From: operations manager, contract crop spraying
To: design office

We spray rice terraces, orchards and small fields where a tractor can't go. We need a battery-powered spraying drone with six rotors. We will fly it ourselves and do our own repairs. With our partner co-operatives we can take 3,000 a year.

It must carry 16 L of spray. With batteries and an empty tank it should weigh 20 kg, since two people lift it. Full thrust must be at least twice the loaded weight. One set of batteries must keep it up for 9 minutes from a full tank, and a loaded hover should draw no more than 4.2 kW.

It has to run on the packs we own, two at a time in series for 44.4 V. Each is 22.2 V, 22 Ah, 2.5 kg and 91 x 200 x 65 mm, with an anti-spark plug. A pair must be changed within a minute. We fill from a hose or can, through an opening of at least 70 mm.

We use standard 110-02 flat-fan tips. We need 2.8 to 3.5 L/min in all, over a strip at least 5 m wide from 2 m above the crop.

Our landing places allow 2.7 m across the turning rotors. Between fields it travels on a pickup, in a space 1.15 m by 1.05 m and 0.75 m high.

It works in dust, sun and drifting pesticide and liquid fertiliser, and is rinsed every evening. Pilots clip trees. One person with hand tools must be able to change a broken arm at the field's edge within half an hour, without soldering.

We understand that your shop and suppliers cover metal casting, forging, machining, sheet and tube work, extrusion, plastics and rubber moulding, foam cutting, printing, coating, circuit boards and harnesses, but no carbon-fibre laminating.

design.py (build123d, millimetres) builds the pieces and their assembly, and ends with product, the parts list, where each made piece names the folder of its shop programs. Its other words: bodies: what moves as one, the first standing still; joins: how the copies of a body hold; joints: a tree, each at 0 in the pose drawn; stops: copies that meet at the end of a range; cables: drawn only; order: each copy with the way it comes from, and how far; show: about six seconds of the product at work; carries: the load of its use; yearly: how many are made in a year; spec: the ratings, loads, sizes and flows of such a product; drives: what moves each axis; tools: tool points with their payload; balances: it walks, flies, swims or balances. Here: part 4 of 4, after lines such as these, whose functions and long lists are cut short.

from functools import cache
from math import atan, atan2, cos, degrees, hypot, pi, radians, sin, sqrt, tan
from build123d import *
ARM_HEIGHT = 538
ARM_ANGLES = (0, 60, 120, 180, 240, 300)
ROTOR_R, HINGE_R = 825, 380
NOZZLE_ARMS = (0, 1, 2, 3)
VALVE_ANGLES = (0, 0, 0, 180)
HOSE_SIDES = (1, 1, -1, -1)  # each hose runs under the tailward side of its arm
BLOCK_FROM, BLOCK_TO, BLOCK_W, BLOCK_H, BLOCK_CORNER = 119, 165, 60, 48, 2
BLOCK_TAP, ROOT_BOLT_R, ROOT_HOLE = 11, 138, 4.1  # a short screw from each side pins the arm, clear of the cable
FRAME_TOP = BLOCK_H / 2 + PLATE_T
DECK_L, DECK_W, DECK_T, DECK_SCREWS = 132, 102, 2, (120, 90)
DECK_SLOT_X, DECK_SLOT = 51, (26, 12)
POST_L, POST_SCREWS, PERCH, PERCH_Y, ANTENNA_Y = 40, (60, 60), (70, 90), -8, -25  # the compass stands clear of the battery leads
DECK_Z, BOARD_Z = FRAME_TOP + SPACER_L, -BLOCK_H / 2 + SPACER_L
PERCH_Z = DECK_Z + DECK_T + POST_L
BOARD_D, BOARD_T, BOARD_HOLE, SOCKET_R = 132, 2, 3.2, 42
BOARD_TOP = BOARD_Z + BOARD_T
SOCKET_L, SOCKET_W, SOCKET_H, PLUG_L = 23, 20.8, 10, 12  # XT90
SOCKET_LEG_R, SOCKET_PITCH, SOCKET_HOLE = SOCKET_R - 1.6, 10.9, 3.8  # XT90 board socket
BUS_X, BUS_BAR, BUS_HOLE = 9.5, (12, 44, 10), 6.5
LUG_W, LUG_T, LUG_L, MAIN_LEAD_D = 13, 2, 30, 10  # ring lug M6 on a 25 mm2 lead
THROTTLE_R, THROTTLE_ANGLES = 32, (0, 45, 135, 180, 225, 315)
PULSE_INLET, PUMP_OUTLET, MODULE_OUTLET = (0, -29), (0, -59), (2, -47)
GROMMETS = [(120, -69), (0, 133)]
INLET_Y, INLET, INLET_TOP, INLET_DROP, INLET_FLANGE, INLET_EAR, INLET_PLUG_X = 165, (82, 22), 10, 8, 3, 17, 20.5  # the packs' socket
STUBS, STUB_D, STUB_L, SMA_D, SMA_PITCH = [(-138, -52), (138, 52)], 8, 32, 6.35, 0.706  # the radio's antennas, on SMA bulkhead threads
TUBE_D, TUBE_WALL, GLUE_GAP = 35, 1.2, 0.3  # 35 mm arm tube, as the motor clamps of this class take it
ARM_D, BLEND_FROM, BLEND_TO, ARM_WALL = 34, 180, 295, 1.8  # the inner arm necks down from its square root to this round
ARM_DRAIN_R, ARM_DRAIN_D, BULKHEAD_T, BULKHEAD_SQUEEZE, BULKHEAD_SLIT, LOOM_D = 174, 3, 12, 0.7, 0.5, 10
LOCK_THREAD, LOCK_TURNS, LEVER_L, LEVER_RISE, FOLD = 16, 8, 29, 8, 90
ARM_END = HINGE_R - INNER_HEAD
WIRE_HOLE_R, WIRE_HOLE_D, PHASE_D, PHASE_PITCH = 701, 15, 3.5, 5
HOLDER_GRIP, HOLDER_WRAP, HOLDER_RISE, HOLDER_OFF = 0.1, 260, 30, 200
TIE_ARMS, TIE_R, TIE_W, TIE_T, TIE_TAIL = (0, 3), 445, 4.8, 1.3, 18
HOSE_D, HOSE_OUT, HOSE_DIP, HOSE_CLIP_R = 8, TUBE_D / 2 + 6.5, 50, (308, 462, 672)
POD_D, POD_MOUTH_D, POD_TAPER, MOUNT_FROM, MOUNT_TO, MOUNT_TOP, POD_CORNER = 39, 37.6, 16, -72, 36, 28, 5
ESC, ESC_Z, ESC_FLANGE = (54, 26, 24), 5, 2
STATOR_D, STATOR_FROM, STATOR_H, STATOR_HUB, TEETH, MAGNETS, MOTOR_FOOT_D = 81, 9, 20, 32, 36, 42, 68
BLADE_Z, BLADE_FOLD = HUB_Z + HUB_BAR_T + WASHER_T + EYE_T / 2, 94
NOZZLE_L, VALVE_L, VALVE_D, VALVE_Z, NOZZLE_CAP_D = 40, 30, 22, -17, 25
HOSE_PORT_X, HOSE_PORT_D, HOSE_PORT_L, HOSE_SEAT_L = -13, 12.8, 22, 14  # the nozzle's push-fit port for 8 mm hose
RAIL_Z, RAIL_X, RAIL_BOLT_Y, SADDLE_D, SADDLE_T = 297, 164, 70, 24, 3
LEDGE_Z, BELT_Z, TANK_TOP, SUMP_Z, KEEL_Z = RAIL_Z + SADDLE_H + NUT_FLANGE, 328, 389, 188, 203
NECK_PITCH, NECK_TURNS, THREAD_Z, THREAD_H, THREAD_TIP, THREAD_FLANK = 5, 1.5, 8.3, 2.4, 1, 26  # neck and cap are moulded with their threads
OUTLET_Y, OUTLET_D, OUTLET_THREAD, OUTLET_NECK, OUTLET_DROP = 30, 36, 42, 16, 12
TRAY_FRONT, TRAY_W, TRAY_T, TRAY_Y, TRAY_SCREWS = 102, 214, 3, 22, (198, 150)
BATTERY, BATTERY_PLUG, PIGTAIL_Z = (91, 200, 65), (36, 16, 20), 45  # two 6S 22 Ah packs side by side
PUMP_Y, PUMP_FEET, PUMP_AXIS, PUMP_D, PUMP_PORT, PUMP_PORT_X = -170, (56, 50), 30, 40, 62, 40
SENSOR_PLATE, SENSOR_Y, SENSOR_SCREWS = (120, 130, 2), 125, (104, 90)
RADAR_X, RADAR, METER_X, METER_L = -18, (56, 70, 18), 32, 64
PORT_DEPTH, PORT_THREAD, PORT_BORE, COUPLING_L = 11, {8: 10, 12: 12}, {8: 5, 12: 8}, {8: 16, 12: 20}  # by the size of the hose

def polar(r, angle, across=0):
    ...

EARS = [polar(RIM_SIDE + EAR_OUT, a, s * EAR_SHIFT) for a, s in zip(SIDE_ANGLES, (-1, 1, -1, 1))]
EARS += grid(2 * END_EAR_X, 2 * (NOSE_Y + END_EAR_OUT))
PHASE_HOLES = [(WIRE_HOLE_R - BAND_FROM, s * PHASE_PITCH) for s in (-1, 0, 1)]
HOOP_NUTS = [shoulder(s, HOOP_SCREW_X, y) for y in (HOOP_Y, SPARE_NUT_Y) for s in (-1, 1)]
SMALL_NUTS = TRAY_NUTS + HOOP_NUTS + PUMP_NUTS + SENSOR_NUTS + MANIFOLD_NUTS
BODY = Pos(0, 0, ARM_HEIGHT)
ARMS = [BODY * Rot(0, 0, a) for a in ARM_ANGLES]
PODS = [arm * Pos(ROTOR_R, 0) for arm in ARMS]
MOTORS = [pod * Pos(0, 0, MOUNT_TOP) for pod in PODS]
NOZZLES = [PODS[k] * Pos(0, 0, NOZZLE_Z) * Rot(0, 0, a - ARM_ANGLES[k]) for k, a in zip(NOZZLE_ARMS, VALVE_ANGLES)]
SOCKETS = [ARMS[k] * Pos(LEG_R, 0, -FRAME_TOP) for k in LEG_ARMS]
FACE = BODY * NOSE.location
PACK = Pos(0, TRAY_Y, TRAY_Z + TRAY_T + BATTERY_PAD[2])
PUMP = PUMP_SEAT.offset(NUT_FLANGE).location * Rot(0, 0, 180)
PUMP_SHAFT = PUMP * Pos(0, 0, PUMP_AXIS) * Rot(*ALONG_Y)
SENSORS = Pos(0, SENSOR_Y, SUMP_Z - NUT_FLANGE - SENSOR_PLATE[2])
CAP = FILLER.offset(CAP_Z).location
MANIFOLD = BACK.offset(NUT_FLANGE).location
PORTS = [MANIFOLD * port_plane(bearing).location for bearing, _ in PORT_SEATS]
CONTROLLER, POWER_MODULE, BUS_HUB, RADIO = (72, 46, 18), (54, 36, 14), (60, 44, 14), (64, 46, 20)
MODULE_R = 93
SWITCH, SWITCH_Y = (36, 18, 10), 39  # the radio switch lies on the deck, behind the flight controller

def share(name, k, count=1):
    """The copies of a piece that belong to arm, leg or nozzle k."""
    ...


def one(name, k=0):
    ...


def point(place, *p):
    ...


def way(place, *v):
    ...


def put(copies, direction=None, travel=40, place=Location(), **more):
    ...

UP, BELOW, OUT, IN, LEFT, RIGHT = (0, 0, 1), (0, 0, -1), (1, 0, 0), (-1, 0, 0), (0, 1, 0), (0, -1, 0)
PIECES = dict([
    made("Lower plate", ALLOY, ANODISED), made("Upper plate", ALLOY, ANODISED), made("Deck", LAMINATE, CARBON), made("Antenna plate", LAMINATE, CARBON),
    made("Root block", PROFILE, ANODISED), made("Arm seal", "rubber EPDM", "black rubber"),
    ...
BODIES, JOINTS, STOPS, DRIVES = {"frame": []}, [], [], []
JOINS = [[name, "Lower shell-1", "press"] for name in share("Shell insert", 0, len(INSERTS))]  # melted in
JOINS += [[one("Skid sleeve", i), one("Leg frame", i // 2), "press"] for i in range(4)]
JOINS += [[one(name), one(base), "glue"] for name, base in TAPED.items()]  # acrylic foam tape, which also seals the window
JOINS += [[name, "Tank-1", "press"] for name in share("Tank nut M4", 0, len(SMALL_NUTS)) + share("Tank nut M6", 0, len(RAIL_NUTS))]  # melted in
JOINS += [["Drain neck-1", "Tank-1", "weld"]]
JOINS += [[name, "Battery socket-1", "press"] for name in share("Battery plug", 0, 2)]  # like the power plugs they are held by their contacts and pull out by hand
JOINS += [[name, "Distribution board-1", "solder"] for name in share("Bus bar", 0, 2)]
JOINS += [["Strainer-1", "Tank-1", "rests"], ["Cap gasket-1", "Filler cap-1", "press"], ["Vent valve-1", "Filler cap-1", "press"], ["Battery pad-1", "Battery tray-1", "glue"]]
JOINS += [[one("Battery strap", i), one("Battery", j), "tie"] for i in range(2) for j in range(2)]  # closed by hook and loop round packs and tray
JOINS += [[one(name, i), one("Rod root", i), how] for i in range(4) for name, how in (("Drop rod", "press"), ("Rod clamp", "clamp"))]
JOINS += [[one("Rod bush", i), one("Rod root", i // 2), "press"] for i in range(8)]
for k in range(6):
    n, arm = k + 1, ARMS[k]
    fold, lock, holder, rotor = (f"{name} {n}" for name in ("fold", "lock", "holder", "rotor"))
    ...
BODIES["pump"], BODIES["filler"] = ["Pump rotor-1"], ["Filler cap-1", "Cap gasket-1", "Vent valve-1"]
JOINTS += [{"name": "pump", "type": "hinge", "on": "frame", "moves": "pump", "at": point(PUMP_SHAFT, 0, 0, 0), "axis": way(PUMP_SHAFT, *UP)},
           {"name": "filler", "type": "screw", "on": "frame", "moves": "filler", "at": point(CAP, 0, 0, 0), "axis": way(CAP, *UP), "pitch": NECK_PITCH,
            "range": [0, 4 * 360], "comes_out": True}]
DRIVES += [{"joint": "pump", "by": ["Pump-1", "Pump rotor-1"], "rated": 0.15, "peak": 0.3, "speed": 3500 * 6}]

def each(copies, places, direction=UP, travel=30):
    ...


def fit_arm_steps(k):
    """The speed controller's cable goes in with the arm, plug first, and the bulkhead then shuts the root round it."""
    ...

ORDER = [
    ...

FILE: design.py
    {"group": "deck", "steps": [put("Deck-1"), put(share("Antenna post", 0, 4), UP), put(share("Post screw", 0, 4), BELOW), put("Flight controller-1", UP, 60), put("Radio switch-1", UP, 60),
                                put("Antenna plate-1", UP), put(share("Post screw", 1, 4), UP), put("Satellite antenna-1", UP)]},
    {"group": "canopy", "steps": [put("Canopy-1"), put(["Camera-1", "Lamp-1", "Lamp-2"], BELOW, 30, FACE), put("Window-1", UP, 20, FACE),
                                  put("Bezel-1", UP, 20, FACE), put(share("Window screw", 0, 2), UP, 20, FACE)]},
    {"group": "centre", "steps": [
        put("Lower plate-1"), put(share("Spacer", 0, 4), UP), put(share("Spacer screw", 0, 4), BELOW),
        *[put(f"@inner arm {k + 1}", UP) for k in range(6)], put(share("Plate screw", 3, 8), BELOW), put("Shell gasket-1", BELOW),
        put(share("Leg socket", 0, 4), BELOW), put(share("Socket screw", 0, 16), BELOW), put("@shell", BELOW), put(share("Shell screw", 0, 4), UP),
        put("@upper plate", UP), put(share("Plate screw", 0, 24), UP)]},
    put("Tank-1"), *each(share("Tank nut M4", 0, len(SMALL_NUTS)), [plane.location for plane in SMALL_NUTS]), put(share("Tank nut M6", 0, 4), BELOW),
    put("Drain neck-1", BELOW), put("Tank outlet-1", BELOW, 50),
    put(["Pump-1", "Pump rotor-1", "Pump collar-1"], UP, 40, PUMP), put(share("Pump screw", 0, 4), UP, 30, PUMP),
    put("@manifold", UP, 30, MANIFOLD), put(share("Manifold screw", 0, 2), UP, 40, MANIFOLD),
    put("@sensors", BELOW), put(share("Sensor plate screw", 0, 4), BELOW), put("Battery tray-1", UP), put(share("Tray screw", 0, 4), UP), put("Battery pad-1", UP),
    put("Guard hoop-1", UP), *each(share("Hoop screw", 0, 2), [plane.location for plane in HOOP_NUTS]),
    put("@gear 1", OUT, 150), put("@gear 2", IN, 150), put(share("Saddle washer", 2, 4), BELOW), put(share("Tank bolt", 0, 4), BELOW),
    put("@centre", UP, 60), *each(share("Leg bolt", 0, 4), SOCKETS, LEFT, 45), *each(share("Leg nut", 0, 4), SOCKETS, RIGHT, 15),
    *[step for k in range(6) for step in fit_arm_steps(k)],
    put("@board", UP, 60), put(share("Board screw", 0, 4), UP), put(share("Ring lug", 0, 2), UP), put(share("Lug screw", 0, 2), UP),
    *[{"put": [one("Power plug", k)], "path": [way(ARMS[k], *move) for move in ((PLUG_L + 2, 0, 0), (0, 0, SOCKET_H + 4), (-SOCKET_R + 10, 0, 0), (0, 0, 60))]} for k in range(6)],
    put("@deck", UP), put(share("Deck screw", 0, 4), UP), put([one(name) for name in ("Power module", "Bus hub", "Radio")], UP),
    put("@canopy", UP, 100), put(share("Canopy screw", 0, len(EARS)), UP, 20),
    put("Strainer-1", UP, 55, CAP), put("@cap", UP, 25, CAP, lead=NECK_PITCH, at=point(CAP, 0, 0, 0)),
    put("Battery-1", IN, 260), put("Battery-2", IN, 170), *[put(name, in_place="wound") for name in share("Battery strap", 0, 2)], put(share("Battery plug", 0, 2), BELOW, 15),
    *[put(name, in_place="tied") for name in share("Cable tie", 0, 2)]]


def cable(d, finish, place, *points, body="frame"):
    """Each point is x, y, z and the way the cable runs there; a name among them changes the body."""
    through = []
    for p in points:
        if isinstance(p, str):
            body = p
        else:
            through.append([body, point(place, *p[:3]), way(place, *Vector(p[3]).normalized())])
    return {"d": d, "finish": finish, "through": through}


SLACK_R, SLACK_PITCH = 11, 110  # in the inner arm and in the tube the cable lies in a loose helix, which draws out as the arm folds


def helix(start, end, steps=12):
    """It opens from the arm's axis, and closes onto it again."""
    length = end - start
    at = lambda s: Vector(start + s, *polar(SLACK_R * sin(pi * s / length), 360 * s / SLACK_PITCH))
    return [(*at(s), at(s + 1) - at(s - 1)) for s in (length * i / steps for i in range(steps + 1))]


def arm_cables(k):
    arm, outer, esc_face = ARMS[k], f"arm {k + 1}", ROTOR_R + MOUNT_TO - ESC[0]
    fan, header, lead_z = BLOCK_FROM - 8, polar(THROTTLE_R, THROTTLE_ANGLES[k] - ARM_ANGLES[k]), MOUNT_TOP + PHASE_D / 2 + 0.5
    leads = [cable(LOOM_D, LEAD, arm, (fan, 0, 0, OUT), *helix(ROOT_BOLT_R, ARM_END - 10), outer, *helix(HINGE_R + 30, WIRE_HOLE_R - 10), (esc_face, 0, 0, OUT))]
    leads += [cable(4, LEAD, arm, (SOCKET_R + SOCKET_L + PLUG_L, s * SOCKET_PITCH / 2, BOARD_TOP + SOCKET_H / 2, OUT), (fan, 2.1 * s, -1, OUT)) for s in (-1, 1)]
    leads += [cable(2.5, "grey rubber", arm, (*header, BOARD_TOP, UP), (SOCKET_R + 8, header[1], 10, OUT), (fan, 0, 3, OUT))]
    leads += [cable(PHASE_D, LEAD, arm, (ROTOR_R - MOTOR_FOOT_D / 2, y, lead_z, IN), (ROTOR_R + MOUNT_FROM + 10, y, lead_z, IN), (WIRE_HOLE_R + 12, y, 42, IN),
                    (WIRE_HOLE_R, y, 28, BELOW), (WIRE_HOLE_R, y, 18, BELOW), (WIRE_HOLE_R + 12, y, 7.5, OUT), (esc_face, y, 10, OUT), body=outer) for _, y in PHASE_HOLES]
    return leads


def nozzle_hose(k):
    """From the manifold, outside the body and the arm, past the hinge pin's end, and down behind the drop rod to the nozzle's port."""
    side, east, outer = HOSE_SIDES[k], 1 if k < 2 else -1, f"arm {k + 1}"
    lie = lambda r: polar(HOSE_OUT + (r < HINGE_R) * (ARM_D - TUBE_D) / 2, -HOSE_DIP)
    clips = [(r, side * lie(r)[0], lie(r)[1], OUT) for r in HOSE_CLIP_R]
    rise = [(east * 95, 139, 405, (east, -0.1, 0.6)), (east * 145, 128, 474, (east * 0.6, -0.7, 0.7))] if k in TIE_ARMS else [(east * 72, 216, 400, UP), (east * 74, 196, 470, (0, -0.1, 1))]
    wrap = (VALVE_ANGLES[k] - ARM_ANGLES[k] - 90 * side) % 360 - 180
    drop = [(*polar(r, 90 * side + wrap * i / 4), -75 - 23 * i, (*polar(wrap / 400 * (i > 0), 90 * side + wrap * i / 4 + 90), -1)) for i, r in enumerate((16, 13, 13, 13))]
    parts = [cable(HOSE_D, HOSE, PORTS[k], (0, 0, COUPLING_L[HOSE_D], UP)), cable(HOSE_D, HOSE, HERE, *rise),
             cable(HOSE_D, HOSE, ARMS[k], (235, side * 20, -22, OUT), clips[0], (HINGE_R - 35, side * 20, -22, OUT), outer, (HINGE_R + 35, side * 20, -22, OUT), *clips[1:]),
             cable(HOSE_D, HOSE, PODS[k], (MOUNT_FROM, side * 17, -19, OUT), (-22, side * 19, -32, (1, 0, -0.8)), *drop, body=outer),
             cable(HOSE_D, HOSE, NOZZLES[k], (HOSE_PORT_X, 0, 0, BELOW), body=outer)]
    return {**parts[0], "through": [p for part in parts for p in part["through"]]}


# Supply rails
#   44.4 V, 95 A in hover, 370 A for seconds: two 6S packs > their anti-spark plugs (the isolators) > twin socket, in series > two 25 mm2 leads
#     with ring lugs > bus bars on the distribution board, whose six 4 oz layers bear the 370 A.
#   Each motor, 61 A at most: XT90 socket > a sheathed cable in the arm (two 12 AWG cores, and the throttle pair from the board's header)
#     > 80 A speed controller > three phase leads, which join in bullet plugs inside the tube.
#   Pump, 44.4 V 1.4 A: 3 A fuse on the board > four-core lead with its throttle signal.
#   5 V 3 A and 12 V 3 A: 3 A fuse on the board > power module > flight controller (5 V), bus hub and radio (12 V).
#   Satellite antenna and radio > flight controller; radar and flow meter > bus hub > flight controller; camera, lamps and two stub antennas > radio.
#   Stop: the flight controller cuts all throttles on the stick command; the radio switch has a gate on the board cut all six throttle lines,
#     and both take 5 V from the flight controller's throttle cable; pulling either battery plug cuts everything.
# Liquid: sump > filter > pump > flow meter > manifold > four nozzles, which give 2.5 to 4 L/min in all at 1.9 to 4.8 bar. None of it enters body or arms.
HERE, LEAD, HOSE = Location(), "black rubber", "black plastic"
CORES = ((1, "red rubber"), (-1, LEAD))
PUMP_RUN = way(PUMP_SHAFT, *UP)
PUMP_MOUTH = {round(p[0] / PUMP_PORT_X): p for p in (point(PUMP, s * PUMP_PORT_X, -PUMP_PORT - 16, PUMP_AXIS) for s in (-1, 1))}
PUMP_PLUG = point(BODY.inverse() * PUMP, 0, -PUMP_PORT - 34, PUMP_AXIS)
METER_Z, FC_Z = SENSORS.position.Z - 16, DECK_Z + DECK_T + CONTROLLER[2] / 2
PLUG_Z, PACK_Z, LUG_Z = -FRAME_TOP - INLET_DROP - BATTERY_PLUG[2], PACK.position.Z + PIGTAIL_Z - ARM_HEIGHT, BOARD_TOP + BUS_BAR[2] + MAIN_LEAD_D / 2 + 0.5
POLE_X = BATTERY_PLUG[0] / 4
CABLES = [lead for k in range(6) for lead in arm_cables(k)] + [nozzle_hose(k) for k in NOZZLE_ARMS] + [
    *[cable(MAIN_LEAD_D, finish, BODY, (BUS_X * s, LUG_L, LUG_Z, LEFT), (BUS_X * s, 70, 11, LEFT), (20 * s, 130, 16, (0.3 * s, 1, 0)),
            ((INLET_PLUG_X + POLE_X) * s, INLET_Y, INLET_TOP - FRAME_TOP, BELOW)) for s, finish in CORES],
    *[cable(MAIN_LEAD_D, finish, BODY, (x + s * POLE_X, INLET_Y, PLUG_Z, BELOW), (x + s * POLE_X, TRAY_Y + BATTERY[1] / 2, PACK_Z, RIGHT))
      for x in (-INLET_PLUG_X, INLET_PLUG_X) for s, finish in CORES],
    cable(2, LEAD, BODY, (-32, 6 - MODULE_R, 36, IN), (-90, -72, 33, (-1, 0.4, 0)), (*STUBS[0], -10, BELOW), (*STUBS[0], 7 - FRAME_TOP, BELOW)),
    cable(2, LEAD, BODY, (32, -MODULE_R - 14, 36, OUT), (110, -58, 34, (0.7, 1, 0)), (138, 0, 32, LEFT), (*STUBS[1], -5, BELOW), (*STUBS[1], 7 - FRAME_TOP, BELOW)),
    cable(6, LEAD, BODY, (*PUMP_OUTLET, BOARD_TOP, UP), (24, -61, 17, OUT), (88, -67, 8, OUT), (*GROMMETS[0], -28, BELOW), (140, -62, -85, (1, 0.3, -1.6)), (186, -40, -175, (0.3, 0.3, -1)),
          (183, -20, -245, (-0.6, 0, -1)), (125, 10, -318, (-1, 0, -1.3)), (70, -5, -360, (-1, -0.8, -0.4)), (*PUMP_PLUG, (0, -1, 0.3))),
    *[cable(2, finish, BODY, (MODULE_OUTLET[0] - 1.2 * s, MODULE_OUTLET[1], BOARD_TOP, UP), (12, -47 + 1.2 * s, 26, (0.7, -0.1, 1)), (62, -56 + 1.2 * s, 35, OUT),
            (MODULE_R - 1.2 * s, -27, 34, LEFT)) for s, finish in CORES],
    *[cable(2, finish, BODY, (36, 14 + 1.2 * s, FC_Z, OUT), (68 - s, 36 + s, 52, (1, 1, -0.2)), (85, 48 + 1.2 * s, 43, (1, 0, -0.5)), (MODULE_R + 6 + 1.2 * s, 27, 34, RIGHT)) for s, finish in CORES],
    *[cable(2, finish, BODY, (MODULE_R + 8 + 1.2 * s, -27, 34, RIGHT), (80 + s, -74 - s, 40, (-1, -1, 0)), (32, -8 - MODULE_R - 1.2 * s, 37, IN)) for s, finish in CORES],
    *[cable(2, finish, BODY, (MODULE_R - 8 + 1.2 * s, 27, 33, LEFT), (0, 92 + 1.2 * s, 30, IN), (13 - MODULE_R - 1.2 * s, 30, 33, RIGHT)) for s, finish in CORES],
    cable(5, "grey rubber", BODY, (36, 0, FC_Z, OUT), (DECK_SLOT_X + 1, 0, FC_Z - 16, BELOW), (26, -12, 22, (-1, -0.7, -0.1)), (*PULSE_INLET, BOARD_TOP, BELOW)),
    cable(2, LEAD, BODY, (-SWITCH[0] / 2, SWITCH_Y, DECK_Z + DECK_T + SWITCH[2] / 2, IN), (-46, 22, 49, (-0.3, -1, -0.1)), (-DECK_SLOT_X, 2, 38, BELOW),
          (-30, 11, 20, (1, 0.3, -1)), (-24, 11, BOARD_TOP, BELOW)),
    cable(3, LEAD, BODY, (-36, -10, FC_Z, IN), (-69, -38, 52, (-1, -1, -0.2)), (-85, -52, 43, (-1, 0, -0.5)), (-MODULE_R - 6, -30, 34, LEFT)),
    cable(3, LEAD, BODY, (-36, 10, FC_Z, IN), (-50, -4, 73, (0, -0.6, 1)), (-25, ANTENNA_Y, PERCH_Z + DECK_T + 5, OUT)),
    cable(3, LEAD, BODY, (36, -12, FC_Z, OUT), (52, -45, 54, RIGHT), (50, -76, 44, (-0.4, -1, -0.4)), (32, 6 - MODULE_R, 37, IN)),
    cable(3, LEAD, BODY, (0, -166, 0, LEFT), (-8, -142, 20, (-0.4, 0.4, 1)), (-46, -119, 40, (-0.6, 1, 0)), (-32, -MODULE_R, 37, OUT)),
    *[cable(3, LEAD, BODY, (-MODULE_R + 6 * s - 2, 30, 34, LEFT), (-62 + 3 * s, 96, 42, (0.7, 1, 0)), (1.5 * s - 3, GROMMETS[1][1], 26, (0.4, 0.2, -1)), (1.5 * s, GROMMETS[1][1], -24, BELOW),
            (1.5 * s, 140, -105, (0, 0.4, -1)), (-14 + 2 * s, 205, -142, (-0.3, 1, -0.6)), (-30 + 2 * s, 256, -220, BELOW), (x / 2 - 20, 235, -335, (0.2, -0.7, -1)), (x, y, -358, RIGHT))
      for s, x, y in ((-1, RADAR_X, SENSOR_Y + RADAR[1] / 2), (1, METER_X - 10, SENSOR_Y + 18))],
    cable(12, "clear", HERE, (0, OUTLET_Y - 24, SUMP_Z - OUTLET_NECK - OUTLET_DROP, RIGHT), (-24, -52, 160, (-0.6, -1, 0)), (*PUMP_MOUTH[-1], tuple(-v for v in PUMP_RUN))),
    cable(12, "clear", HERE, (*PUMP_MOUTH[1], PUMP_RUN), (38, -60, 161, LEFT), (METER_X, SENSOR_Y - METER_L / 2, METER_Z, LEFT)),
    cable(12, "clear", HERE, (METER_X, SENSOR_Y + METER_L / 2, METER_Z, LEFT), (28, 205, METER_Z + 2, LEFT), (16, 256, 246, UP), (5, 256, 300, UP),
          (*point(PORTS[4], 0, 0, COUPLING_L[12]), way(PORTS[4], *BELOW)))]

every = lambda name, value: {name.format(n): value for n in range(1, 7)}
product = {
    "name": "Agricultural spraying hexacopter, 16 L",
    "yearly": 3000,
    "pieces": PIECES, "bodies": BODIES, "joins": JOINS, "joints": JOINTS, "stops": STOPS, "drives": DRIVES, "order": ORDER, "cables": CABLES,
    "balances": True,
    "tools": [{"on": "Tank-1", "at": [0, 0, RAIL_Z], "payload_kg": 16}],
    "carries": [{"on": ["Tank-1"], "newtons": 160}],
    "show": [{"move": every("lock {}", 360 * LOCK_TURNS), "seconds": 0.6}, {"move": every("fold {}", FOLD), "seconds": 1}, {"move": every("fold {}", 0), "seconds": 1},
             {"move": {**every("lock {}", 0), **every("holder {}", HOLDER_OFF)}, "seconds": 0.8},
             {"move": {**every("blade {}a", BLADE_FOLD), **every("blade {}b", BLADE_FOLD)}, "seconds": 1},
             {"move": {**every("rotor {}", 1800), "pump": 1800}, "seconds": 3, "steady": True}],
    "spec": {"grams": 20000,  # the 15 kg airframe and 5 kg of batteries, with the tank empty
             "volts": 44.4, "watts": 4200,
             "flows": [{"of": "water", "bar": 6.8, "bore": 1, "in": point(PORTS[4], 0, 0, 4), "out": point(NOZZLES[0], 0, 0, -NOZZLE_L - 11)}],
             "loads": [{"on": "Motor mount-1", "newtons": 147, "way": list(UP), "at": point(MOTORS[0], 0, 0, 0)}]},
}
